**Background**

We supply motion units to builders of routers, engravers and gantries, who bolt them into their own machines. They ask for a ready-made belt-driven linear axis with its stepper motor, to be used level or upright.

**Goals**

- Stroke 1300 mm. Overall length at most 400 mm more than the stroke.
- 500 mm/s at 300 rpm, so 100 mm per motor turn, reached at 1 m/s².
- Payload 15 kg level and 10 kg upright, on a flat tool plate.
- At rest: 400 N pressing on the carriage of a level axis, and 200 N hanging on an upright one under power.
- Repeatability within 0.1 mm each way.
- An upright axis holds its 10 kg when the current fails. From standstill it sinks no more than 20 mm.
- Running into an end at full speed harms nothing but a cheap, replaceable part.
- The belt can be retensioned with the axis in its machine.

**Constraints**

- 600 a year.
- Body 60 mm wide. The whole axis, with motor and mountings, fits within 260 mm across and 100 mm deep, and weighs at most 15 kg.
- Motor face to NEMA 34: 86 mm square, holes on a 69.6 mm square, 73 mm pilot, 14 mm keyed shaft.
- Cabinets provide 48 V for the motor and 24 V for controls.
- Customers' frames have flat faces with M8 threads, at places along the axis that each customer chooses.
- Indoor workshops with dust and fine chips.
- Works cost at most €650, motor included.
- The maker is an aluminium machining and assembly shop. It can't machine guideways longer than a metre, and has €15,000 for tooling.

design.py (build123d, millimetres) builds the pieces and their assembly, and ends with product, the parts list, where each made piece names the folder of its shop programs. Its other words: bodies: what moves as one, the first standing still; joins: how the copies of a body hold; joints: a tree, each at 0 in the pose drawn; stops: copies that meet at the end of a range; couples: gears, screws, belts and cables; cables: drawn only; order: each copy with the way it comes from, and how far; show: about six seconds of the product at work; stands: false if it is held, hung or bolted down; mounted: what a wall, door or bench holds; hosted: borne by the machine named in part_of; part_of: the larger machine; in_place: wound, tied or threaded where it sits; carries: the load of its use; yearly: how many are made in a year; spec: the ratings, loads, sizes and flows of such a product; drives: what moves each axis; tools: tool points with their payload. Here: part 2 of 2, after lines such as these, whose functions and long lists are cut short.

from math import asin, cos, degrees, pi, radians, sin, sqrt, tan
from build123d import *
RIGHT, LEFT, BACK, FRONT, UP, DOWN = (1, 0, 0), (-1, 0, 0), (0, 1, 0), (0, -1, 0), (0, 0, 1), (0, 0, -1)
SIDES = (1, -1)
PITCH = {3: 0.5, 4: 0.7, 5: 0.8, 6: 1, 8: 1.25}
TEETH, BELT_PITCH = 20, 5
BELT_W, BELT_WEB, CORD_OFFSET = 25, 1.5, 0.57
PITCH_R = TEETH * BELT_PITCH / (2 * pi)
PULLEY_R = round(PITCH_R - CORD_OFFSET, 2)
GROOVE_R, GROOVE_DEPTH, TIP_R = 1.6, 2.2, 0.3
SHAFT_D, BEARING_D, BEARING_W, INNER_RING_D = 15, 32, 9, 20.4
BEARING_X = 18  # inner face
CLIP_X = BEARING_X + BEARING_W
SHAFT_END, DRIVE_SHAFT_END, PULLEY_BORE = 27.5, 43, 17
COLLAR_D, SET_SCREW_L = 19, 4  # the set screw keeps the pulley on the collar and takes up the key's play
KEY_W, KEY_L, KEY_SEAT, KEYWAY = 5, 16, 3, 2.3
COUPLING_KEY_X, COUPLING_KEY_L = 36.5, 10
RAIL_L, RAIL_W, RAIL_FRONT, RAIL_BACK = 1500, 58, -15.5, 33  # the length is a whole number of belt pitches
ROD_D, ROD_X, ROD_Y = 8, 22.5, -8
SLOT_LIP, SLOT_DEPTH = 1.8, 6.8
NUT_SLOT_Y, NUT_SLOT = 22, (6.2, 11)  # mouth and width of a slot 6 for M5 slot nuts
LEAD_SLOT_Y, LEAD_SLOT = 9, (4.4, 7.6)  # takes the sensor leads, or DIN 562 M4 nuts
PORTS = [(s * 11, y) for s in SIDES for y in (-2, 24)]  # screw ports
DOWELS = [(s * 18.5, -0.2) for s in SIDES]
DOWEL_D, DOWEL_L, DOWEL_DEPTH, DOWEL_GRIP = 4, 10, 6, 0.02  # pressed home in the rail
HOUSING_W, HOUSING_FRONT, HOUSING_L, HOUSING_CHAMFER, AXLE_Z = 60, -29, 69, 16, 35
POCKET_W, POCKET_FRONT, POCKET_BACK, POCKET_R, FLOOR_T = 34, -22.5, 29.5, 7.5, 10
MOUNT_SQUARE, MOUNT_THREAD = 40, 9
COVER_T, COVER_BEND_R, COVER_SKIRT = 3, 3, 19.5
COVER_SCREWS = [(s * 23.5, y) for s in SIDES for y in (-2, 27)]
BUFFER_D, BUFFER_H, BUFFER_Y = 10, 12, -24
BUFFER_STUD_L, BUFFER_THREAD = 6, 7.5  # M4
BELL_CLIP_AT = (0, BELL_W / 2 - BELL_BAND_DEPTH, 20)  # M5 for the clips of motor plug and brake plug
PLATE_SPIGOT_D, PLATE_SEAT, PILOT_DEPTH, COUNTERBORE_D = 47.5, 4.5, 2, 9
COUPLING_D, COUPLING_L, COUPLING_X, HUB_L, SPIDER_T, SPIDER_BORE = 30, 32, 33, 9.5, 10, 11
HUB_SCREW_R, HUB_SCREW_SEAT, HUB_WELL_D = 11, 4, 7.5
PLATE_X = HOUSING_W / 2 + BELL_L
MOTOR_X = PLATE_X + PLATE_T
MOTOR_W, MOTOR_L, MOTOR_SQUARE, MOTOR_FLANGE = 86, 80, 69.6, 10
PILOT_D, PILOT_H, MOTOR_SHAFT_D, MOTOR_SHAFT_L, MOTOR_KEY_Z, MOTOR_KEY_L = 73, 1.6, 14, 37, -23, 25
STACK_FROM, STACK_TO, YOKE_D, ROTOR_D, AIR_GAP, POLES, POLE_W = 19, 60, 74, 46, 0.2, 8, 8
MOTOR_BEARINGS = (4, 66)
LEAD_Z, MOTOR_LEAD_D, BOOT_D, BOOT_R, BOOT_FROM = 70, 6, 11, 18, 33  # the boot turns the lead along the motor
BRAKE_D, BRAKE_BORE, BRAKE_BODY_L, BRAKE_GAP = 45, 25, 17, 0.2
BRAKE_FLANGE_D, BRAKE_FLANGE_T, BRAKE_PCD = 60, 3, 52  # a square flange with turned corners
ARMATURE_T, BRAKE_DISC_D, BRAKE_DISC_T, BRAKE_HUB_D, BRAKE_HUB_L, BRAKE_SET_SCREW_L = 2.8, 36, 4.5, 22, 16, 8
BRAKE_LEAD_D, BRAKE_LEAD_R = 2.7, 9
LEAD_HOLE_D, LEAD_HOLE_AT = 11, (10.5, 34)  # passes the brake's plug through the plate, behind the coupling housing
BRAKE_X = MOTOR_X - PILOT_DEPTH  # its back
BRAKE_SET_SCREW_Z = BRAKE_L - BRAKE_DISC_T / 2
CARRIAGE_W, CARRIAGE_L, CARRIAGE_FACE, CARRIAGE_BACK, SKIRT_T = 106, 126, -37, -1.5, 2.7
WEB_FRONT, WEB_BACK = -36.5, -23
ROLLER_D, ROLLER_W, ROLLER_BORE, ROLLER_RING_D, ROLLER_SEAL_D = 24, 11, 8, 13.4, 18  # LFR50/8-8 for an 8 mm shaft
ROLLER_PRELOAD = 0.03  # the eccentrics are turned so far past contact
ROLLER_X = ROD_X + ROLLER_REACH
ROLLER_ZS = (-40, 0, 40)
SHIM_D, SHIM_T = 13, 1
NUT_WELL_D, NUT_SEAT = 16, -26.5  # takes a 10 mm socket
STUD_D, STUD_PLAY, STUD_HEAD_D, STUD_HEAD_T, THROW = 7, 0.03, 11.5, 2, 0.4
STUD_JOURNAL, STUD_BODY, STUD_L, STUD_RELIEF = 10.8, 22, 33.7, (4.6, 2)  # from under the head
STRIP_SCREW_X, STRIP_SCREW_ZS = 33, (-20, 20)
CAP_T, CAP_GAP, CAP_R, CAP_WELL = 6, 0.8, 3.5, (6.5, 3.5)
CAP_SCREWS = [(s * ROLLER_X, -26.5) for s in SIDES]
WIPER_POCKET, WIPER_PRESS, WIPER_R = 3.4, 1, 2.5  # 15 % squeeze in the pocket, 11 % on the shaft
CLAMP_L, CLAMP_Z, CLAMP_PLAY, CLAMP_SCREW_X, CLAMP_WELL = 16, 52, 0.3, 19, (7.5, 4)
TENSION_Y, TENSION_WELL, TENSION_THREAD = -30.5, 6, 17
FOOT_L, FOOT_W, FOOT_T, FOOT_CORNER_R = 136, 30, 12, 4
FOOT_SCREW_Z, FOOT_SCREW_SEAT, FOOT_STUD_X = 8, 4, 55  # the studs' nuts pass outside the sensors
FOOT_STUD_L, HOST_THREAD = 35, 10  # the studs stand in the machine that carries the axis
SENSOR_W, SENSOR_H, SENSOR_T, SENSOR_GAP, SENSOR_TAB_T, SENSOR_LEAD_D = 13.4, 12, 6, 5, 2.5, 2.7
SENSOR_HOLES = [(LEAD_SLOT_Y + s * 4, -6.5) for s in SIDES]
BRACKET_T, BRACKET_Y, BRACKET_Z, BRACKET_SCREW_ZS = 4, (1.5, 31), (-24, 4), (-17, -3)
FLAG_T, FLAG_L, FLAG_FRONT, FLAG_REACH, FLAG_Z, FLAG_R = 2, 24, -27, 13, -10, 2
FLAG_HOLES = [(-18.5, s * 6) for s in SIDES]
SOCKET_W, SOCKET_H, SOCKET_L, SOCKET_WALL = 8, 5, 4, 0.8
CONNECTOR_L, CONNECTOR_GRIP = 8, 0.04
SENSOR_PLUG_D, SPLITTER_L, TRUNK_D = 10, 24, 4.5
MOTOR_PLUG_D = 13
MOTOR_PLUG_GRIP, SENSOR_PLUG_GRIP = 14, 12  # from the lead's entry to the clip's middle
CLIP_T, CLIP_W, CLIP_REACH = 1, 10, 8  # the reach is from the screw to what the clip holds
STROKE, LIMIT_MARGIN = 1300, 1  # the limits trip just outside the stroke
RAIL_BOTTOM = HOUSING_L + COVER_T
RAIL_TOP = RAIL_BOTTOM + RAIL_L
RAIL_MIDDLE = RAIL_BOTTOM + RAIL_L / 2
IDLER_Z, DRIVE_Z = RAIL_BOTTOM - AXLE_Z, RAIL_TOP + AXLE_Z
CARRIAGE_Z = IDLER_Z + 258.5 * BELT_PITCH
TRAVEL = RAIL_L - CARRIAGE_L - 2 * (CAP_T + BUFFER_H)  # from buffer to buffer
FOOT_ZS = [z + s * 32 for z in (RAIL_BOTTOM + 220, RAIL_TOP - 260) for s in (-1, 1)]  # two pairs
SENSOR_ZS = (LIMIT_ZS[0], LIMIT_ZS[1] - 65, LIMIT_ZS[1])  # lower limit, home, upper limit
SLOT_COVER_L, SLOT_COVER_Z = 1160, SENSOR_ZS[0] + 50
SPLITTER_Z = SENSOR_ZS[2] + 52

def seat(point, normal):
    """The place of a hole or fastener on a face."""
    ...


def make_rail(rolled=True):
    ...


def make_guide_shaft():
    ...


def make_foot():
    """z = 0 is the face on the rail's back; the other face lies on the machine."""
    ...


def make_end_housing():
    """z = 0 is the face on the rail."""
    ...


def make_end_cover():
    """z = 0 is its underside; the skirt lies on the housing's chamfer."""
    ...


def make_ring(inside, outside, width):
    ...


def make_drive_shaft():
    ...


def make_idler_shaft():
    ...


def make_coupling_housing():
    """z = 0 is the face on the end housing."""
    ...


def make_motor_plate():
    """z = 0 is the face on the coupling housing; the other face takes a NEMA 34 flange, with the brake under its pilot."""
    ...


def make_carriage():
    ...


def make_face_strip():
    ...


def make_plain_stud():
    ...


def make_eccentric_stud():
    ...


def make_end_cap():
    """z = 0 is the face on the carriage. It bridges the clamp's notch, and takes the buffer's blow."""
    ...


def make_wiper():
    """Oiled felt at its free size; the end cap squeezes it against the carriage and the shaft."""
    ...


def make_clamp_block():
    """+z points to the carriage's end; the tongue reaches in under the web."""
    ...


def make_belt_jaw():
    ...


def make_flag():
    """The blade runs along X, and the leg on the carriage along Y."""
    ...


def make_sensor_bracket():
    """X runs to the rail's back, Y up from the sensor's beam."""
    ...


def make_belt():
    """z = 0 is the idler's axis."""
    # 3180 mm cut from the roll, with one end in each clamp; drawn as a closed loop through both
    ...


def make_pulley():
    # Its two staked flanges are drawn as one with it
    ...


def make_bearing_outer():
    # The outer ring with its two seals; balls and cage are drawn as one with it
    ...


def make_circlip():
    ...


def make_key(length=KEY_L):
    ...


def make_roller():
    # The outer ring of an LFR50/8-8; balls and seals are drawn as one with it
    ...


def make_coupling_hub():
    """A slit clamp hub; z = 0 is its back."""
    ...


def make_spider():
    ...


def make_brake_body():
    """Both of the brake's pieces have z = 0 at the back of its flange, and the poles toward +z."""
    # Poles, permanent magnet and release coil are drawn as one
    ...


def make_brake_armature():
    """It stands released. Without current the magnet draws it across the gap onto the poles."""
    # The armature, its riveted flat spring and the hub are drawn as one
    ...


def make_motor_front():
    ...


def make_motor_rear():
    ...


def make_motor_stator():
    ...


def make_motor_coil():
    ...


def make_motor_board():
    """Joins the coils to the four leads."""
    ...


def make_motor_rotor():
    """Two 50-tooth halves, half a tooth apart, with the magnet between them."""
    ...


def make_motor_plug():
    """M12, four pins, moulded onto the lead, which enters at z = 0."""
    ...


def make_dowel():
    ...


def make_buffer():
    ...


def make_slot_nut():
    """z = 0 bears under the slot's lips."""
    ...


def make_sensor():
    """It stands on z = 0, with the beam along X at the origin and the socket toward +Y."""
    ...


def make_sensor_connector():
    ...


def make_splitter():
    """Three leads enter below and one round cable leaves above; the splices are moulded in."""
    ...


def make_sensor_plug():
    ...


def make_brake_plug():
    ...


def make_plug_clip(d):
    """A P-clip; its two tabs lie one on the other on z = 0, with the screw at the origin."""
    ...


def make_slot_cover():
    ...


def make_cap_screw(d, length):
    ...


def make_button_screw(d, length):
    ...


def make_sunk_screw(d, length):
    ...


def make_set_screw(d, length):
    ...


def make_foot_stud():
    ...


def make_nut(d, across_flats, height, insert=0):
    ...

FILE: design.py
def in_clip(clip, d):
    """The middle of what a P-clip at that place holds."""
    return (clip * Pos(CLIP_REACH + d / 2, 0, CLIP_T + d / 2)).position


# Places. Of each pair the drive end, or the right side, comes first.
FLIP, END_FOR_END = Rot(180, 0, 0), Rot(0, 180, 0)
ENDS = [Pos(0, 0, RAIL_TOP), Pos(0, 0, RAIL_BOTTOM) * Rot(0, 180, 0)]
AXLES = [end * Pos(0, 0, AXLE_Z) * Rot(0, 90, 0) for end in ENDS]
CHEEKS = [axle * turn for axle in AXLES for turn in (Location(), FLIP)]
DRIVE = AXLES[0]
BELL, MOTOR = DRIVE * Pos(0, 0, HOUSING_W / 2), DRIVE * Pos(0, 0, MOTOR_X)
HUBS = [DRIVE * Pos(0, 0, COUPLING_X), DRIVE * Pos(0, 0, COUPLING_X + COUPLING_L) * END_FOR_END]
BRAKE, ROTOR = DRIVE * Pos(0, 0, BRAKE_X) * END_FOR_END, MOTOR * Rot(0, 0, 180)
CARRIAGE = Pos(0, 0, CARRIAGE_Z)
HALVES = [CARRIAGE, CARRIAGE * Rot(0, 180, 0)]
CLAMPS = [half * Pos(0, 0, CLAMP_Z) for half in HALVES]
STUDS = [Plane((s * ROLLER_X, ROD_Y + ROLLER_W / 2, CARRIAGE_Z + z), UP, FRONT).location for s in SIDES for z in ROLLER_ZS]
ECCENTRICS = [stud * Rot(0, 0, degrees(asin(ROLLER_PRELOAD / THROW))) for stud in STUDS[:3]]
ROLLERS = [stud * Pos(THROW, 0, 0) for stud in ECCENTRICS] + STUDS[3:]
STUD_GRIP = ROD_Y + ROLLER_W / 2 - NUT_SEAT
FEET = [Plane((0, RAIL_BACK, z), RIGHT, BACK).location for z in FOOT_ZS]
FOOT_SCREWS = [seat((0, RAIL_BACK, z + s * FOOT_SCREW_Z), BACK) for z in FOOT_ZS for s in SIDES]
FOOT_STUDS = [seat((s * FOOT_STUD_X, RAIL_BACK + FOOT_T, z), FRONT) for z in FOOT_ZS for s in SIDES]
BRACKET_SCREWS = [seat((-RAIL_W / 2, NUT_SLOT_Y, z + dz), LEFT) for z in SENSOR_ZS for dz in BRACKET_SCREW_ZS]
PLUG_CLIP = Plane((-HOUSING_W / 2, MOUNT_SQUARE / 2, DRIVE_Z - MOUNT_SQUARE / 2), FRONT, LEFT).location
SPLITTER_CLIP = Plane((-RAIL_W / 2, NUT_SLOT_Y, SPLITTER_Z), FRONT, LEFT).location
MOTOR_CLIP = BELL * Plane(BELL_CLIP_AT, UP, BACK).location  # between the access holes, and no further back than the motor
BRAKE_CLIP = MOTOR_CLIP * Pos(0, 0, 2 * CLIP_T) * Rot(0, 0, 180)  # under the same screw
SLOT_NUTS = sorted([*FOOT_SCREWS, *BRACKET_SCREWS, SPLITTER_CLIP], key=lambda place: place.position.Z)
SENSOR_X = -RAIL_W / 2 - BRACKET_T
SENSORS = [Plane((SENSOR_X, LEAD_SLOT_Y, z), FRONT, LEFT).location for z in SENSOR_ZS]
SENSOR_PLUG_AT = in_clip(PLUG_CLIP, SENSOR_PLUG_D) - Vector(0, 0, SENSOR_PLUG_GRIP)
SPLITTER_AT = in_clip(SPLITTER_CLIP, SENSOR_PLUG_D)
MOTOR_PLUG_AT = in_clip(MOTOR_CLIP, MOTOR_PLUG_D) - Vector(0, 0, MOTOR_PLUG_GRIP)
BRAKE_PLUG_AT = in_clip(BRAKE_CLIP, SENSOR_PLUG_D) - Vector(0, 0, SENSOR_PLUG_GRIP)
WASHER_T = 1.6


def square(side):
    return GridLocations(side, side, 2, 2).locations


if __name__ == "__main__":
    guide_shaft, foot, housing, cover = make_guide_shaft(), make_foot(), make_end_housing(), make_end_cover()
    pulley, key = make_pulley(), make_key()
    outer_ring, inner_ring, bore_clip = make_bearing_outer(), make_ring(SHAFT_D, INNER_RING_D, BEARING_W), make_circlip()
    strip, cap, wiper, clamp_block, jaw = make_face_strip(), make_end_cap(), make_wiper(), make_clamp_block(), make_belt_jaw()
    plain_stud, eccentric_stud, roller = make_plain_stud(), make_eccentric_stud(), make_roller()
    roller_ring, shim = make_ring(ROLLER_BORE, ROLLER_RING_D, ROLLER_W), make_ring(STUD_D, SHIM_D, SHIM_T)
    coil, buffer, slot_nut, sensor, sensor_bracket = make_motor_coil(), make_buffer(), make_slot_nut(), make_sensor(), make_sensor_bracket()
    assembly = Compound(children=[
        Pos(0, 0, RAIL_BOTTOM) * make_rail(),  # Rail-1
        *[Pos(s * ROD_X, ROD_Y, RAIL_MIDDLE) * guide_shaft for s in SIDES],  # Guide shaft
        *[place * foot for place in FEET],  # Foot
        *[place * Pos(0, 0, -SLOT_LIP) * slot_nut for place in SLOT_NUTS],  # Slot nut
        *[place * Pos(0, 0, FOOT_SCREW_SEAT) * make_cap_screw(5, 10) for place in FOOT_SCREWS],  # Foot screw
        *[place * Pos(0, 0, FOOT_STUD_L - HOST_THREAD) * make_foot_stud() for place in FOOT_STUDS],  # Foot stud
        *[place * Pos(0, 0, FOOT_T) * make_ring(8.4, 16, WASHER_T) for place in FOOT_STUDS],  # Foot washer
        *[place * Pos(0, 0, FOOT_T + WASHER_T) * make_nut(8, 13, 6.8) for place in FOOT_STUDS],  # Foot nut
        *[end * housing for end in ENDS],  # End housing
        *[end * Pos(x, y, -DOWEL_DEPTH) * make_dowel() for end in ENDS for x, y in DOWELS],  # Dowel
        *[end * Pos(x, y, FLOOR_T) * make_cap_screw(5, 20) for end in ENDS for x, y in PORTS],  # Housing screw
        *[end * Pos(0, 0, HOUSING_L) * cover for end in ENDS],  # End cover
        *[end * Pos(x, y, HOUSING_L + COVER_T) * make_sunk_screw(3, 8) for end in ENDS for x, y in COVER_SCREWS],  # Cover screw
        *[end * seat((0, BUFFER_Y, 0), DOWN) * buffer for end in ENDS],  # Buffer
        DRIVE * make_drive_shaft(),  # Drive shaft-1
        AXLES[1] * make_idler_shaft(),  # Idler shaft-1
        *[axle * pulley for axle in AXLES],  # Pulley
        *[axle * seat((-PULLEY_BORE / 2 - SET_SCREW_L, 0, 0), LEFT) * make_set_screw(4, SET_SCREW_L) for axle in AXLES],  # Pulley set screw
        *[cheek * Pos(0, 0, BEARING_X) * outer_ring for cheek in CHEEKS],  # Bearing outer ring
        *[cheek * Pos(0, 0, BEARING_X) * inner_ring for cheek in CHEEKS],  # Bearing inner ring
        *[cheek * Pos(0, 0, CLIP_X) * bore_clip for cheek in CHEEKS],  # Bore circlip
        *[axle * Pos(PULLEY_BORE / 2 - KEY_SEAT, 0, 0) * key for axle in AXLES],  # Key
        DRIVE * Pos(MOTOR_SHAFT_D / 2 - KEY_SEAT, 0, COUPLING_KEY_X) * make_key(COUPLING_KEY_L),  # Coupling key-1
        ROTOR * Pos(MOTOR_SHAFT_D / 2 - KEY_SEAT, 0, MOTOR_KEY_Z) * make_key(MOTOR_KEY_L),  # Motor key-1
        Pos(-BELT_W / 2, 0, IDLER_Z) * make_belt(),  # Belt-1
        *[hub * make_coupling_hub() for hub in HUBS],  # Coupling hub
        HUBS[0] * Pos(0, 0, COUPLING_L / 2) * make_spider(),  # Coupling spider-1
        *[hub * seat((-HUB_SCREW_R, HUB_SCREW_SEAT, HUB_L / 2), BACK) * make_cap_screw(4, 12) for hub in HUBS],  # Coupling screw
        BELL * make_coupling_housing(),  # Coupling housing-1
        DRIVE * Pos(0, 0, PLATE_X) * make_motor_plate(),  # Motor plate-1
        *[DRIVE * Pos(0, 0, PLATE_X + PLATE_SEAT) * place * make_cap_screw(5, 60) for place in square(MOUNT_SQUARE)],  # Mount screw
        BRAKE * make_brake_body(),  # Brake body-1
        BRAKE * make_brake_armature(),  # Brake armature-1
        *[BRAKE * place * FLIP * make_sunk_screw(3, 10) for place in PolarLocations(BRAKE_PCD / 2, 4)],  # Brake screw
        BRAKE * seat((0, MOTOR_SHAFT_D / 2 + BRAKE_SET_SCREW_L, BRAKE_SET_SCREW_Z), BACK) * make_set_screw(3, BRAKE_SET_SCREW_L),  # Brake set screw-1
        MOTOR * make_motor_front(),  # Motor front cap-1
        MOTOR * make_motor_stator(),  # Motor stator-1
        *[MOTOR * Rot(0, 0, (k + 0.5) * 360 / POLES) * coil for k in range(POLES)],  # Motor coil
        MOTOR * make_motor_rear(),  # Motor rear cap-1
        MOTOR * make_motor_board(),  # Motor lead board-1
        ROTOR * make_motor_rotor(),  # Motor rotor-1
        *[MOTOR * Pos(0, 0, z) * outer_ring for z in MOTOR_BEARINGS],  # Motor bearing outer ring
        *[MOTOR * Pos(0, 0, z) * inner_ring for z in MOTOR_BEARINGS],  # Motor bearing inner ring
        *[MOTOR * Pos(0, 0, MOTOR_FLANGE) * place * make_cap_screw(6, 20) for place in square(MOTOR_SQUARE)],  # Motor screw
        Pos(MOTOR_PLUG_AT) * make_motor_plug(),  # Motor plug-1
        MOTOR_CLIP * make_plug_clip(MOTOR_PLUG_D),  # Motor plug clip-1
        CARRIAGE * make_carriage(),  # Carriage-1
        *[half * strip for half in HALVES],  # Face strip
        *[half * seat((STRIP_SCREW_X, CARRIAGE_FACE, z), FRONT) * make_sunk_screw(3, 10) for half in HALVES for z in STRIP_SCREW_ZS],  # Strip screw
        *[place * eccentric_stud for place in ECCENTRICS],  # Eccentric stud
        *[place * plain_stud for place in STUDS[3:]],  # Plain stud
        *[place * Pos(0, 0, ROLLER_W / 2) * roller for place in ROLLERS],  # Roller
        *[place * roller_ring for place in ROLLERS],  # Roller inner ring
        *[place * Pos(0, 0, ROLLER_W) * shim for place in STUDS],  # Roller shim
        *[place * Pos(0, 0, STUD_GRIP) * make_ring(6.4, 12, WASHER_T) for place in STUDS],  # Stud washer
        *[place * Pos(0, 0, STUD_GRIP + WASHER_T) * make_nut(6, 10, 5.2, 1.8) for place in STUDS],  # Stud nut
        *[place * clamp_block for place in CLAMPS],  # Clamp block
        *[place * jaw for place in CLAMPS],  # Belt jaw
        *[place * seat((s * CLAMP_SCREW_X, WEB_FRONT + CLAMP_WELL[1], 0), FRONT) * make_cap_screw(4, 16) for place in CLAMPS for s in SIDES],  # Clamp screw
        *[place * Pos(0, TENSION_Y, CLAMP_L / 2 - TENSION_WELL) * make_cap_screw(5, 25) for place in CLAMPS],  # Tension screw
        *[half * Pos(0, 0, CARRIAGE_L / 2) * cap for half in HALVES],  # End cap
        *[half * Pos(0, 0, (CARRIAGE_L + WIPER_POCKET) / 2) * Rot(0, 90 - s * 90, 0) * wiper for half in HALVES for s in SIDES],  # Wiper
        *[half * Pos(x, y, CARRIAGE_L / 2 + CAP_T - CAP_WELL[1]) * make_cap_screw(3, 8) for half in HALVES for x, y in CAP_SCREWS],  # Cap screw
        CARRIAGE * Pos(-CARRIAGE_W / 2 - FLAG_T, LEAD_SLOT_Y + FLAG_T / 2, FLAG_Z) * FLIP * make_flag(),  # Flag-1
        *[CARRIAGE * seat((-CARRIAGE_W / 2 - FLAG_T, y, FLAG_Z + z), LEFT) * make_button_screw(3, 8) for y, z in FLAG_HOLES],  # Flag screw
        *[Plane((SENSOR_X, 0, z), BACK, RIGHT).location * sensor_bracket for z in SENSOR_ZS],  # Sensor bracket
        *[place * Pos(0, 0, BRACKET_T) * make_button_screw(5, 10) for place in BRACKET_SCREWS],  # Bracket screw
        *[place * sensor for place in SENSORS],  # Sensor
        *[place * make_sensor_connector() for place in SENSORS],  # Sensor connector
        *[seat((SENSOR_X - SENSOR_TAB_T, y, z + dz), LEFT) * make_cap_screw(3, 6) for z in SENSOR_ZS for y, dz in SENSOR_HOLES],  # Sensor screw
        Pos(-RAIL_W / 2, LEAD_SLOT_Y, SLOT_COVER_Z) * Rot(0, 0, -90) * make_slot_cover(),  # Slot cover-1
        *[place * Pos(0, 0, 2 * CLIP_T) * make_button_screw(5, 8) for place in (PLUG_CLIP, SPLITTER_CLIP)],  # Clip screw
        BRAKE_CLIP * Pos(0, 0, 2 * CLIP_T) * make_button_screw(5, 10),  # Long clip screw-1
        Pos(BRAKE_PLUG_AT) * make_brake_plug(),  # Brake plug-1
        Pos(SENSOR_PLUG_AT) * make_sensor_plug(),  # Sensor plug-1
        Pos(SPLITTER_AT) * make_splitter(),  # Lead splitter-1
        *[place * make_plug_clip(SENSOR_PLUG_D) for place in (PLUG_CLIP, SPLITTER_CLIP, BRAKE_CLIP)],  # Plug clip
    ])


def named(piece, *numbers):
    return [f"{piece}-{n}" for n in numbers]


def every(piece, count):
    return named(piece, *range(1, count + 1))


def put(copies, way, travel):
    return {"put": copies, "from": list(way), "travel": travel}


def thread(d, start, end, male=False, pitch=None):
    return {"male": male, "d": d, "pitch": pitch or PITCH[d], "from": list(start), "to": list(end)}


def made(folder, material, finish, **more):
    return {"folder": folder, "material": material, "finish": finish, **more}


def bought(name, material, finish, grams, **more):
    return {"bought": name, "material": material, "finish": finish, "grams": grams, **more}


def pulley_body(n):
    return [f"Pulley-{n}", f"Key-{n}", f"Pulley set screw-{n}", *named("Bearing inner ring", 2 * n - 1, 2 * n)]


def end_steps(n, shaft, outward, near, far):
    """One end of the rail. One hand holds the pulley in the open pocket, and the other slips the shaft through it up to the collar.

    Each bearing is pressed home on a shoulder of the shaft: the near one at the bench, the far one with the shaft's near end backed.
    """
    a, b, inward = 2 * n - 1, 2 * n, [-v for v in outward]
    return [
        put(named("Dowel", a, b), outward, 10), put([f"End housing-{n}"], outward, 20),
        put(named("Housing screw", *range(4 * n - 3, 4 * n + 1)), outward, 90), put([f"Buffer-{n}"], inward, 10),
        {"group": f"shaft {n}", "steps": [
            {"put": [shaft]}, put([f"Bearing outer ring-{a}", f"Bearing inner ring-{a}"], near, 45), put([f"Key-{n}"], inward, 10)]},
        put([f"Pulley-{n}"], outward, 60), put([f"@shaft {n}"], near, 70), put([f"Pulley set screw-{n}"], outward, 40),
        put([f"Bore circlip-{a}"], near, 35), put([f"Bearing outer ring-{b}", f"Bearing inner ring-{b}"], far, 20), put([f"Bore circlip-{b}"], far, 10)]


def clip_steps(n, held, clip, way, *screws):
    return [{"group": f"clip {n}", "steps": [{"put": [held]}, put([clip], DOWN, 25)]}, put([f"@clip {n}"], way, 20),
            *[put([screw], way, 20) for screw in screws]]


def upright_cable(d, points):
    return {"d": d, "finish": "black rubber", "through": [["rail", tuple(point), UP] for point in points]}


def sensor_lead(k):
    """Leads 0 and 1 run up the flank slot, one behind the other; the last goes straight to the splitter."""
    z, lane = SENSOR_ZS[k] + SENSOR_T / 2 + CONNECTOR_L, SLOT_DEPTH - RAIL_W / 2 - (k + 0.5) * (SENSOR_LEAD_D + 0.2)
    points = [(SENSOR_X - SOCKET_H / 2, LEAD_SLOT_Y, z)]
    if k < 2:
        points += [(lane, LEAD_SLOT_Y, z + 30), (lane, LEAD_SLOT_Y, SENSOR_ZS[2] + 8 - 2 * k)]
    entry = Vector(0.75 * SENSOR_LEAD_D, 0, -SPLITTER_L / 2).rotate(Axis.Z, 120 * k)
    return upright_cable(SENSOR_LEAD_D, [*points, SPLITTER_AT + entry])


def brake_lead():
    """From the brake's flange under the motor's pilot, through the plate, and behind the motor's lead to its plug."""
    drop, hole_y = LEAD_HOLE_AT
    x, y, z, r = BRAKE_X - BRAKE_FLANGE_T / 2, hole_y + BRAKE_LEAD_D, DRIVE_Z - drop, BRAKE_LEAD_R
    behind = MOTOR_W / 2 - BRAKE_LEAD_D
    way = [((x, BRAKE_D / sqrt(2) - drop, z), BACK), ((x, y - r, z), BACK), ((x - r, y, z), LEFT),
           ((x - 2 * r, (y + behind) / 2, z - r), (0, 0.3, -1)), ((x - 3 * r, behind, z - 2 * r), LEFT), (tuple(BRAKE_PLUG_AT), UP)]
    return {"d": BRAKE_LEAD_D, "finish": "black rubber", "through": [["rail", point, heading] for point, heading in way]}


BRONZE, BLACK, GREY, BRIGHT = "#b88a58 anodised aluminium", "#2a2a2c anodised aluminium", "#58595b anodised aluminium", "aluminium"
AL6061, AL6063, STEEL = "aluminium 6061-T6", "aluminium 6063-T6", "steel C45"
STEPPER = "NEMA 34 stepper motor 86 x 80, 2 phases, 1.8 deg, 4.5 N m, 5 A rms, for a 24-75 V driver, keyed shaft 14 x 37"
COUPLING = "jaw coupling D30 L32, clamp hubs with keyways, bores 14, 12.5 N m"
HOLDING_BRAKE = "permanent-magnet power-off brake 45 x 24.5, 3 N m, 24 V 10 W, square flange, hub bore 14 with keyway"
TRACK_ROLLER = "track roller bearing LFR50/8-8, 8 x 24 x 11, gothic-arch groove for an 8 mm shaft, sealed"
STUD_THREAD = [thread(6, (0, 0, STUD_BODY + STUD_RELIEF[1]), (0, 0, STUD_L), male=True)]
LOW, HIGH = (RAIL_MIDDLE - CARRIAGE_Z + s * TRAVEL / 2 for s in (-1, 1))
# A limit trips 18 mm before the buffer, and the controller then brakes with the full running force, not on its ramp.
# From 500 mm/s, with 2 ms of delay, that takes 14 mm lowering 10 kg, and 10.5 mm level with 15 kg.
OVERRUN = (TRAVEL - STROKE) / 2
RPM = 300
RUNNING_TORQUE, HOLDING_TORQUE = 3300, 4500

product = {
    "name": "Belt-driven linear axis, 1300 mm stroke",
    "yearly": 600,
    "pieces": {
        "Rail": made("rail", AL6063, BRONZE, set=True),
        "Guide shaft": made("guide_shaft", "hardened shaft steel", "chrome"),
        "Foot": made("foot", AL6061, BRONZE),
        "End housing": made("end_housing", AL6061, BLACK),
        "End cover": made("end_cover", "aluminium 5052-H32", BLACK),
        "Drive shaft": made("drive_shaft", STEEL, "blackened steel"),
        "Idler shaft": made("idler_shaft", STEEL, "blackened steel"),
        "Coupling housing": made("coupling_housing", AL6061, GREY),
        "Motor plate": made("motor_plate", AL6061, BRIGHT),
        "Carriage": made("carriage", AL6063, BRONZE),
        "Face strip": made("face_strip", AL6061, BRIGHT),
        "Plain stud": made("plain_stud", "alloy steel 42CrMo4", "zinc steel", threads=STUD_THREAD),
        "Eccentric stud": made("eccentric_stud", "alloy steel 42CrMo4", "zinc steel", threads=STUD_THREAD),
        "Clamp block": made("clamp_block", AL6061, GREY),
        "Belt jaw": made("belt_jaw", AL6061, GREY),
        "End cap": made("end_cap", AL6061, GREY),
        "Wiper": made("wiper", "felt", "felt"),
        "Flag": made("flag", "structural steel S355", "zinc steel"),
        "Sensor bracket": made("sensor_bracket", "mild steel S235", "zinc steel"),
        "Belt": bought("timing belt HTD 5M x 25, polyurethane with steel cords, from the roll, 1900 N", "TPU", "#3c3d3f rubber", 325),
        "Pulley": bought("timing pulley HTD 5M, 20 teeth, for a 25 mm belt, flanged, anodised, bore 17 H7 with keyway", AL6061, BRIGHT, 35,
                         threads=[thread(4, (GROOVE_DEPTH - PULLEY_R, 0, 0), (-PULLEY_BORE / 2, 0, 0))]),
        "Motor front cap": bought(STEPPER, "aluminium A380", "black paint", 250),
        "Motor stator": bought(STEPPER, "electrical steel M400-50A", "black paint", 950),
        "Motor coil": bought(STEPPER, "copper", "copper", 35),
        "Motor rear cap": bought(STEPPER, "aluminium A380", "black paint", 200),
        "Motor lead board": bought(STEPPER, "FR4", "green plastic", 3),
        "Motor rotor": bought(STEPPER, STEEL, "steel", 590),
        "Motor bearing outer ring": bought(STEPPER, "bearing steel 100Cr6", "steel", 20),
        "Motor bearing inner ring": bought(STEPPER, "bearing steel 100Cr6", "steel", 10),
        "Motor plug": bought("M12 power cable plug, 4 poles, keyed, 250 V 12 A", "PA6", "black plastic", 18),
        "Motor plug clip": bought("P-clip 13 mm", "PA6", "black plastic", 0.8, flexible=True),
        "Coupling hub": bought(COUPLING, AL6061, BRIGHT, 17, threads=[thread(4, (-HUB_SCREW_R, -0.75, HUB_L / 2), (-HUB_SCREW_R, -10, HUB_L / 2))]),
        "Coupling spider": bought(COUPLING, "TPU", "red plastic", 4),
        "Brake body": bought(HOLDING_BRAKE, "mild steel S235", "zinc steel", 140),
        "Brake armature": bought(HOLDING_BRAKE, "mild steel S235", "steel", 70,
                                 threads=[thread(3, (0, BRAKE_DISC_D / 2, BRAKE_SET_SCREW_Z), (0, MOTOR_SHAFT_D / 2, BRAKE_SET_SCREW_Z))]),
        "Brake plug": bought("M8 cable plug, 3 poles, keyed, 60 V 3 A", "PA6", "black plastic", 6),
        "Bearing outer ring": {"bought": "BEARING 6002"},
        "Bearing inner ring": {"bought": "BEARING 6002"},
        "Roller": bought(TRACK_ROLLER, "bearing steel 100Cr6", "steel", 18),
        "Roller inner ring": bought(TRACK_ROLLER, "bearing steel 100Cr6", "steel", 8),
        "Roller shim": bought("shim washer DIN 988 7 x 13 x 1", "spring steel", "steel", 0.7),
        "Bore circlip": bought("circlip DIN 472 32 x 1.2", "spring steel", "steel", 2, flexible=True),
        "Key": bought("parallel key DIN 6885 A 5 x 5 x 16", STEEL, "steel", 3),
        "Coupling key": bought("parallel key DIN 6885 A 5 x 5 x 10", STEEL, "steel", 2),
        "Motor key": bought("parallel key DIN 6885 A 5 x 5 x 25", STEEL, "steel", 5),
        "Buffer": bought("polyurethane buffer 10 x 12 with M4 stud", "TPU", "#cdbf9b plastic", 2,
                         threads=[thread(4, (0, 0, 0), (0, 0, -BUFFER_STUD_L), male=True)]),
        "Slot nut": bought("T-slot nut M5 for slot 6", "mild steel S235", "zinc steel", 2.6, threads=[thread(5, (0, 0, 1.2), (0, 0, -3.6))]),
        "Sensor": bought("slot photo sensor, 5 mm gap, 5-24 V 15 mA, NPN, with 3-pole socket", "PBT-GF30", "black plastic", 2),
        "Sensor connector": bought("crimp plug, 3 poles, 1.5 mm pitch, keyed, friction lock, 50 V 1 A", "PA6", "black plastic", 0.2),
        "Lead splitter": bought("moulded cable splitter, three 3-core leads to one 5-core cable", "PVC", "black plastic", 3),
        "Sensor plug": bought("M8 cable plug, 5 poles, keyed, 30 V 3 A", "PA6", "black plastic", 6),
        "Plug clip": bought("P-clip 10 mm", "PA6", "black plastic", 0.6, flexible=True),
        "Slot cover": bought("slot cover strip, 4.4 mm", "TPE", "black plastic", 9),
        "Dowel": {"bought": "ISO2338 4x10"},
        "Foot screw": {"bought": "ISO4762 M5x10", "finish": "blackened steel"},
        "Foot stud": {"bought": "ROD M8x35", "hosted": True},
        "Foot washer": {"bought": "ISO7089 M8"},
        "Foot nut": {"bought": "ISO4032 M8"},
        "Housing screw": {"bought": "ISO4762 M5x20"},
        "Cover screw": {"bought": "ISO10642 M3x8", "finish": "blackened steel"},
        "Pulley set screw": {"bought": "ISO4026 M4x4"},
        "Coupling screw": {"bought": "ISO4762 M4x12"},
        "Brake screw": {"bought": "ISO10642 M3x10"},
        "Brake set screw": {"bought": "ISO4026 M3x8"},
        "Mount screw": {"bought": "ISO4762 M5x60"},
        "Motor screw": {"bought": "ISO4762 M6x20", "finish": "blackened steel"},
        "Strip screw": {"bought": "ISO10642 M3x10", "finish": "blackened steel"},
        "Stud washer": {"bought": "ISO7089 M6"},
        "Stud nut": {"bought": "ISO7040 M6"},
        "Clamp screw": {"bought": "ISO4762 M4x16", "finish": "blackened steel"},
        "Tension screw": {"bought": "ISO4762 M5x25"},

        "Cap screw": {"bought": "ISO4762 M3x8", "finish": "blackened steel"},
        "Flag screw": {"bought": "ISO7380 M3x8"},
        "Bracket screw": {"bought": "ISO7380 M5x10"},
        "Clip screw": {"bought": "ISO7380 M5x8"},
        "Long clip screw": {"bought": "ISO7380 M5x10"},
        "Sensor screw": {"bought": "ISO4762 M3x6"},
    },
    "bodies": {
        "rail": ["Rail-1"],
        "carriage": ["Carriage-1", "Flag-1", *[copy for piece, count in (
            ("Face strip", 2), ("Strip screw", 4), ("Eccentric stud", 3), ("Plain stud", 3), ("Roller inner ring", 6), ("Roller shim", 6),
            ("Stud washer", 6), ("Stud nut", 6), ("Clamp block", 2), ("Belt jaw", 2), ("Clamp screw", 4), ("Tension screw", 2),
            ("End cap", 2), ("Wiper", 4), ("Cap screw", 4), ("Flag screw", 2)) for copy in every(piece, count)]],
        "drive pulley": ["Drive shaft-1", *pulley_body(1), "Coupling key-1", "Motor key-1", "Coupling hub-1", "Coupling spider-1", "Coupling hub-2",
                         *every("Coupling screw", 2), "Brake armature-1", "Brake set screw-1", "Motor rotor-1", *every("Motor bearing inner ring", 2)],
        "idler pulley": ["Idler shaft-1", *pulley_body(2)],
        **{f"roller {n}": [f"Roller-{n}"] for n in range(1, 7)},
    },
    "joins": [
        *[["Rail-1", shaft, "stake"] for shaft in every("Guide shaft", 2)],  # the lips are rolled shut from end to end
        *[[pin, "Rail-1", "press"] for pin in every("Dowel", 4)],
        *[join for n, end, shaft in ((1, 1, "Drive shaft-1"), (2, 1, "Drive shaft-1"), (3, 2, "Idler shaft-1"), (4, 2, "Idler shaft-1")) for join in (
            [f"Bearing inner ring-{n}", shaft, "press"], [f"Bore circlip-{n}", f"End housing-{end}", "snap"])],
        ["Coupling hub-1", "Drive shaft-1", "clamp"], ["Coupling hub-2", "Motor rotor-1", "clamp"],
        ["Slot cover-1", "Rail-1", "snap"], ["Plug clip-1", "Sensor plug-1", "clamp"], ["Plug clip-2", "Lead splitter-1", "clamp"],
        ["Motor plug clip-1", "Motor plug-1", "clamp"], ["Plug clip-3", "Brake plug-1", "clamp"],
        *[[f"Sensor connector-{n}", f"Sensor-{n}", "press"] for n in (1, 2, 3)],
    ],
    "joints": [
        {"name": "slide", "type": "slide", "on": "rail", "moves": "carriage", "at": [0, ROD_Y, CARRIAGE_Z], "axis": UP, "range": [LOW, HIGH]},
        {"name": "drive pulley", "type": "hinge", "on": "rail", "moves": "drive pulley", "at": [0, 0, DRIVE_Z], "axis": RIGHT},
        {"name": "idler pulley", "type": "hinge", "on": "rail", "moves": "idler pulley", "at": [0, 0, IDLER_Z], "axis": RIGHT},
        *[{"name": f"roller {n}", "type": "hinge", "on": "carriage", "moves": f"roller {n}", "at": [place.position.X, ROD_Y, place.position.Z], "axis": BACK}
          for n, place in enumerate(ROLLERS, 1)],
    ],
    "stops": [{"joint": "slide", "at": HIGH, "between": ["End cap-1", "Buffer-1"]}, {"joint": "slide", "at": LOW, "between": ["End cap-2", "Buffer-2"]}],
    "couples": [
        *[{"follows": joint, "drive": "slide", "ratio": -360 / (TEETH * BELT_PITCH), "between": [f"Pulley-{n}", f"Belt jaw-{n}"], "belt": "Belt-1"}
          for n, joint in enumerate(("drive pulley", "idler pulley"), 1)],
        *[{"follows": f"roller {n}", "drive": "slide", "between": [f"Roller-{n}", f"Guide shaft-{1 if n < 4 else 2}"], "friction": True} for n in range(1, 7)],
    ],
    # The stepper runs open loop. The brake on its shaft closes without current, and holds an upright carriage.
    # Lifting 10 kg and the carriage at 1 m/s2 against 15 N of drag takes 136 N of the 207 N that the motor gives at 300 rpm.
    "drives": [{"joint": "slide", "by": ["Motor stator-1", "Motor rotor-1"], "rated": round(RUNNING_TORQUE / PITCH_R),
                "peak": round(HOLDING_TORQUE / PITCH_R), "speed": RPM * TEETH * BELT_PITCH / 60, "brake": True}],
    "tools": [{"on": "Carriage-1", "at": [0, CARRIAGE_FACE, CARRIAGE_Z], "payload_kg": 10}],  # upright; it moves 15 kg when level
    # Both supplies are extra-low voltage; mains, earth, fuses, driver, stop button and safety relay are the cabinet's.
    # 48 V, 7 A from its supply, through a 6.3 A slow fuse, feeds a step driver of 7.2 A peak.
    #   A 56 V shunt clamp across the driver's own terminals takes what a sinking load feeds back.
    #   Motor: phases A and B, 5 A rms and 7.1 A peak each, by the M12 plug (12 A) and the motor's own lead of 4 x AWG 18 (10 A).
    # 24 V, 1 A from the safety relay is the brake output; it comes on once the motor holds, and drops on a stop, a driver fault or a power cut.
    #   Brake: 0.42 A, plus on pin 1 and minus on pin 3 of its own M8 plug, by a lead of 2 x 0.14 mm2; the relay breaks the DC side, across a varistor.
    #   Stop button: the motor brakes to rest in 0.06 s, the brake output drops, and after 0.3 s the contactor cuts the 48 V supply's mains side.
    # 24 V, 0.1 A from the controller, through a 0.5 A fuse, feeds the sensors on pins 1 and 2 of the M8 plug.
    #   Lower limit, home and upper limit: pins 3, 4 and 5 to the controller's inputs. One cable of 5 x 0.14 mm2 runs to the splitter,
    #   and from there a lead of 3 x 0.14 mm2 to each sensor's own connector.
    #   Each output conducts while its beam is clear, so a broken lead stops the axis.
    "cables": [
        {"d": MOTOR_LEAD_D, "finish": "black rubber", "through": [
            ["rail", [MOTOR_X + LEAD_Z, 0, DRIVE_Z - 29], DOWN],
            ["rail", [MOTOR_X + LEAD_Z, 0, DRIVE_Z - BOOT_FROM], DOWN],
            ["rail", [MOTOR_X + LEAD_Z - BOOT_R, 0, DRIVE_Z - BOOT_FROM - BOOT_R], LEFT],
            ["rail", [86, 17, DRIVE_Z - 50], [-1, 0.5, 0.1]],
            ["rail", tuple(MOTOR_PLUG_AT), UP]]},
        brake_lead(),
        *[sensor_lead(k) for k in range(3)],
        upright_cable(TRUNK_D, [SPLITTER_AT + Vector(0, 0, SPLITTER_L / 2), SENSOR_PLUG_AT]),
    ],
    # Every screw gets medium threadlocker. A straight 4 mm key holds each stud from behind, beside the rail, while its nut is tightened to 6 N m;
    # on the rail, that key first turns each eccentric 4 degrees past contact.
    # The belt is tensioned to 300 N, 27 Hz on a span of 1 m. In service the key goes through the end cap, and the clamp screws
    # are eased only a quarter turn, which leaves the belt's teeth 1.9 mm deep in the jaw.
    # A keyed mandrel lines the released armature up with the coupling's hub, and the closed brake keeps it so while the motor goes in.
    # Then the brake is released, a 0.2 mm feeler goes into its gap through the access hole, and the set screw locks the armature there.
    "order": [
        {"put": ["Rail-1"]},
        put(["Guide shaft-1"], RIGHT, 15), put(["Guide shaft-2"], LEFT, 15),
        *[put([f"Slot nut-{n}"], UP, RAIL_TOP - place.position.Z + 10) for n, place in enumerate(SLOT_NUTS, 1)],
        {"group": "carriage", "steps": [
            {"put": ["Carriage-1"]}, put(every("Face strip", 2), FRONT, 10), put(every("Strip screw", 4), FRONT, 15),
            *[step for n, stud in enumerate(every("Eccentric stud", 3) + every("Plain stud", 3), 1) for step in (
                {"group": f"roller {n}", "steps": [{"put": [stud]}, put([f"Roller-{n}", f"Roller inner ring-{n}"], FRONT, 40), put([f"Roller shim-{n}"], FRONT, 30)]},
                put([f"@roller {n}"], BACK, 40))],
            put(every("Stud washer", 6), FRONT, 15), put(every("Stud nut", 6), FRONT, 15)]},
        put(["@carriage"], UP, RAIL_TOP - CARRIAGE_Z + CARRIAGE_L),
        *end_steps(1, "Drive shaft-1", UP, RIGHT, LEFT), *end_steps(2, "Idler shaft-1", DOWN, LEFT, RIGHT),
        *[{"put": [f"Belt jaw-{n}"], "path": [[0, 0, s * 40], [0, -40, 0]]} for n, s in enumerate(SIDES, 1)],
        {"put": ["Belt-1"], "in_place": "threaded"},
        *[step for n, s in enumerate(SIDES, 1) for step in (
            {"put": [f"Clamp block-{n}"], "path": [[0, 0, s * 40], [0, -40, 0]]},
            put(named("Clamp screw", 2 * n - 1, 2 * n), FRONT, 25), put([f"Tension screw-{n}"], (0, 0, s), 35),
            put([f"Wiper-{2 * n - 1}"], (s, 0, 0), 35), put([f"Wiper-{2 * n}"], (-s, 0, 0), 35),
            {"put": [f"End cap-{n}"], "path": [[0, 0, s * 10], [0, -50, 0]]}, put(named("Cap screw", 2 * n - 1, 2 * n), (0, 0, s), 15),
            put([f"End cover-{n}"], (0, 0, s), 25), put(named("Cover screw", *range(4 * n - 3, 4 * n + 1)), (0, 0, s), 12))],
        put(["Coupling key-1"], DOWN, 10), put(["Coupling housing-1"], RIGHT, 35), put(["Coupling hub-1"], RIGHT, 50), put(["Coupling screw-1"], BACK, 45),
        put(["Coupling spider-1"], RIGHT, 40), put(["Coupling hub-2"], RIGHT, 40),
        {"group": "brake", "steps": [
            {"put": ["Motor plate-1"]}, put(["Brake body-1", "Brake armature-1"], RIGHT, 30), put(every("Brake screw", 4), RIGHT, 15)]},
        put(["@brake"], RIGHT, 20), put(every("Mount screw", 4), RIGHT, 75),
        {"group": "motor", "steps": [
            {"put": ["Motor stator-1", "Motor front cap-1", "Motor rear cap-1", "Motor lead board-1", "Motor rotor-1", *every("Motor coil", POLES),
                     *every("Motor bearing outer ring", 2), *every("Motor bearing inner ring", 2)]},
            put(["Motor key-1"], UP, 10)]},
        put(["@motor"], RIGHT, 45), put(every("Motor screw", 4), RIGHT, 100), put(["Brake set screw-1"], BACK, 40), put(["Coupling screw-2"], BACK, 45),
        *clip_steps(3, "Motor plug-1", "Motor plug clip-1", BACK),  # each plug comes on its lead
        *clip_steps(4, "Brake plug-1", "Plug clip-3", BACK, "Long clip screw-1"),
        put(every("Foot", 4), BACK, 10), put(every("Foot screw", 8), BACK, 40),
        # The studs are screwed into the host first, and the axis is set onto them
        put(every("Foot stud", 8), BACK, 30), put(every("Foot washer", 8), FRONT, 20), put(every("Foot nut", 8), FRONT, 18),
        # The finished harness goes on first, and its leads are laid in through the slot's mouth before cover and brackets close it.
        *clip_steps(1, "Sensor plug-1", "Plug clip-1", LEFT, "Clip screw-1"),
        *clip_steps(2, "Lead splitter-1", "Plug clip-2", LEFT, "Clip screw-2"), put(["Slot cover-1"], LEFT, 5),
        put(every("Sensor bracket", 3), LEFT, 10), put(every("Bracket screw", 6), LEFT, 15),
        put(every("Sensor", 3), LEFT, 10), put(every("Sensor screw", 6), LEFT, 20), put(every("Sensor connector", 3), UP, 8),
        put(["Flag-1"], LEFT, 25), put(every("Flag screw", 2), LEFT, 10),
    ],
    "show": [
        {"move": {"slide": HIGH - OVERRUN}, "seconds": 0.8},
        {"move": {"slide": LOW + OVERRUN}, "seconds": 3.1},
        {"move": {"slide": 0}, "seconds": 2.8},
    ],
    "carries": [{"on": ["Carriage-1"], "newtons": 200}],  # 20 kg on an upright axis, at rest
    "stands": False,
    "mounted": every("Foot", 4) + every("Foot stud", 8),
    "part_of": "gantry",
    "spec": {"grams": 13400, "size": [None, None, 1650], "volts": 48, "mates": [["Motor plate-1", "NEMA 34"]],
             "loads": [{"on": "Carriage-1", "newtons": 400, "way": BACK},  # 40 kg on a level axis
                       # a power cut while lowering: 3.6 J and 109 N of weight squeeze the buffer 6.6 mm, at about 1.3 kN
                       {"on": "End cap-2", "newtons": 1500, "way": UP, "at": [0, BUFFER_Y, CARRIAGE_Z - CARRIAGE_L / 2 - CAP_T]}]},
}
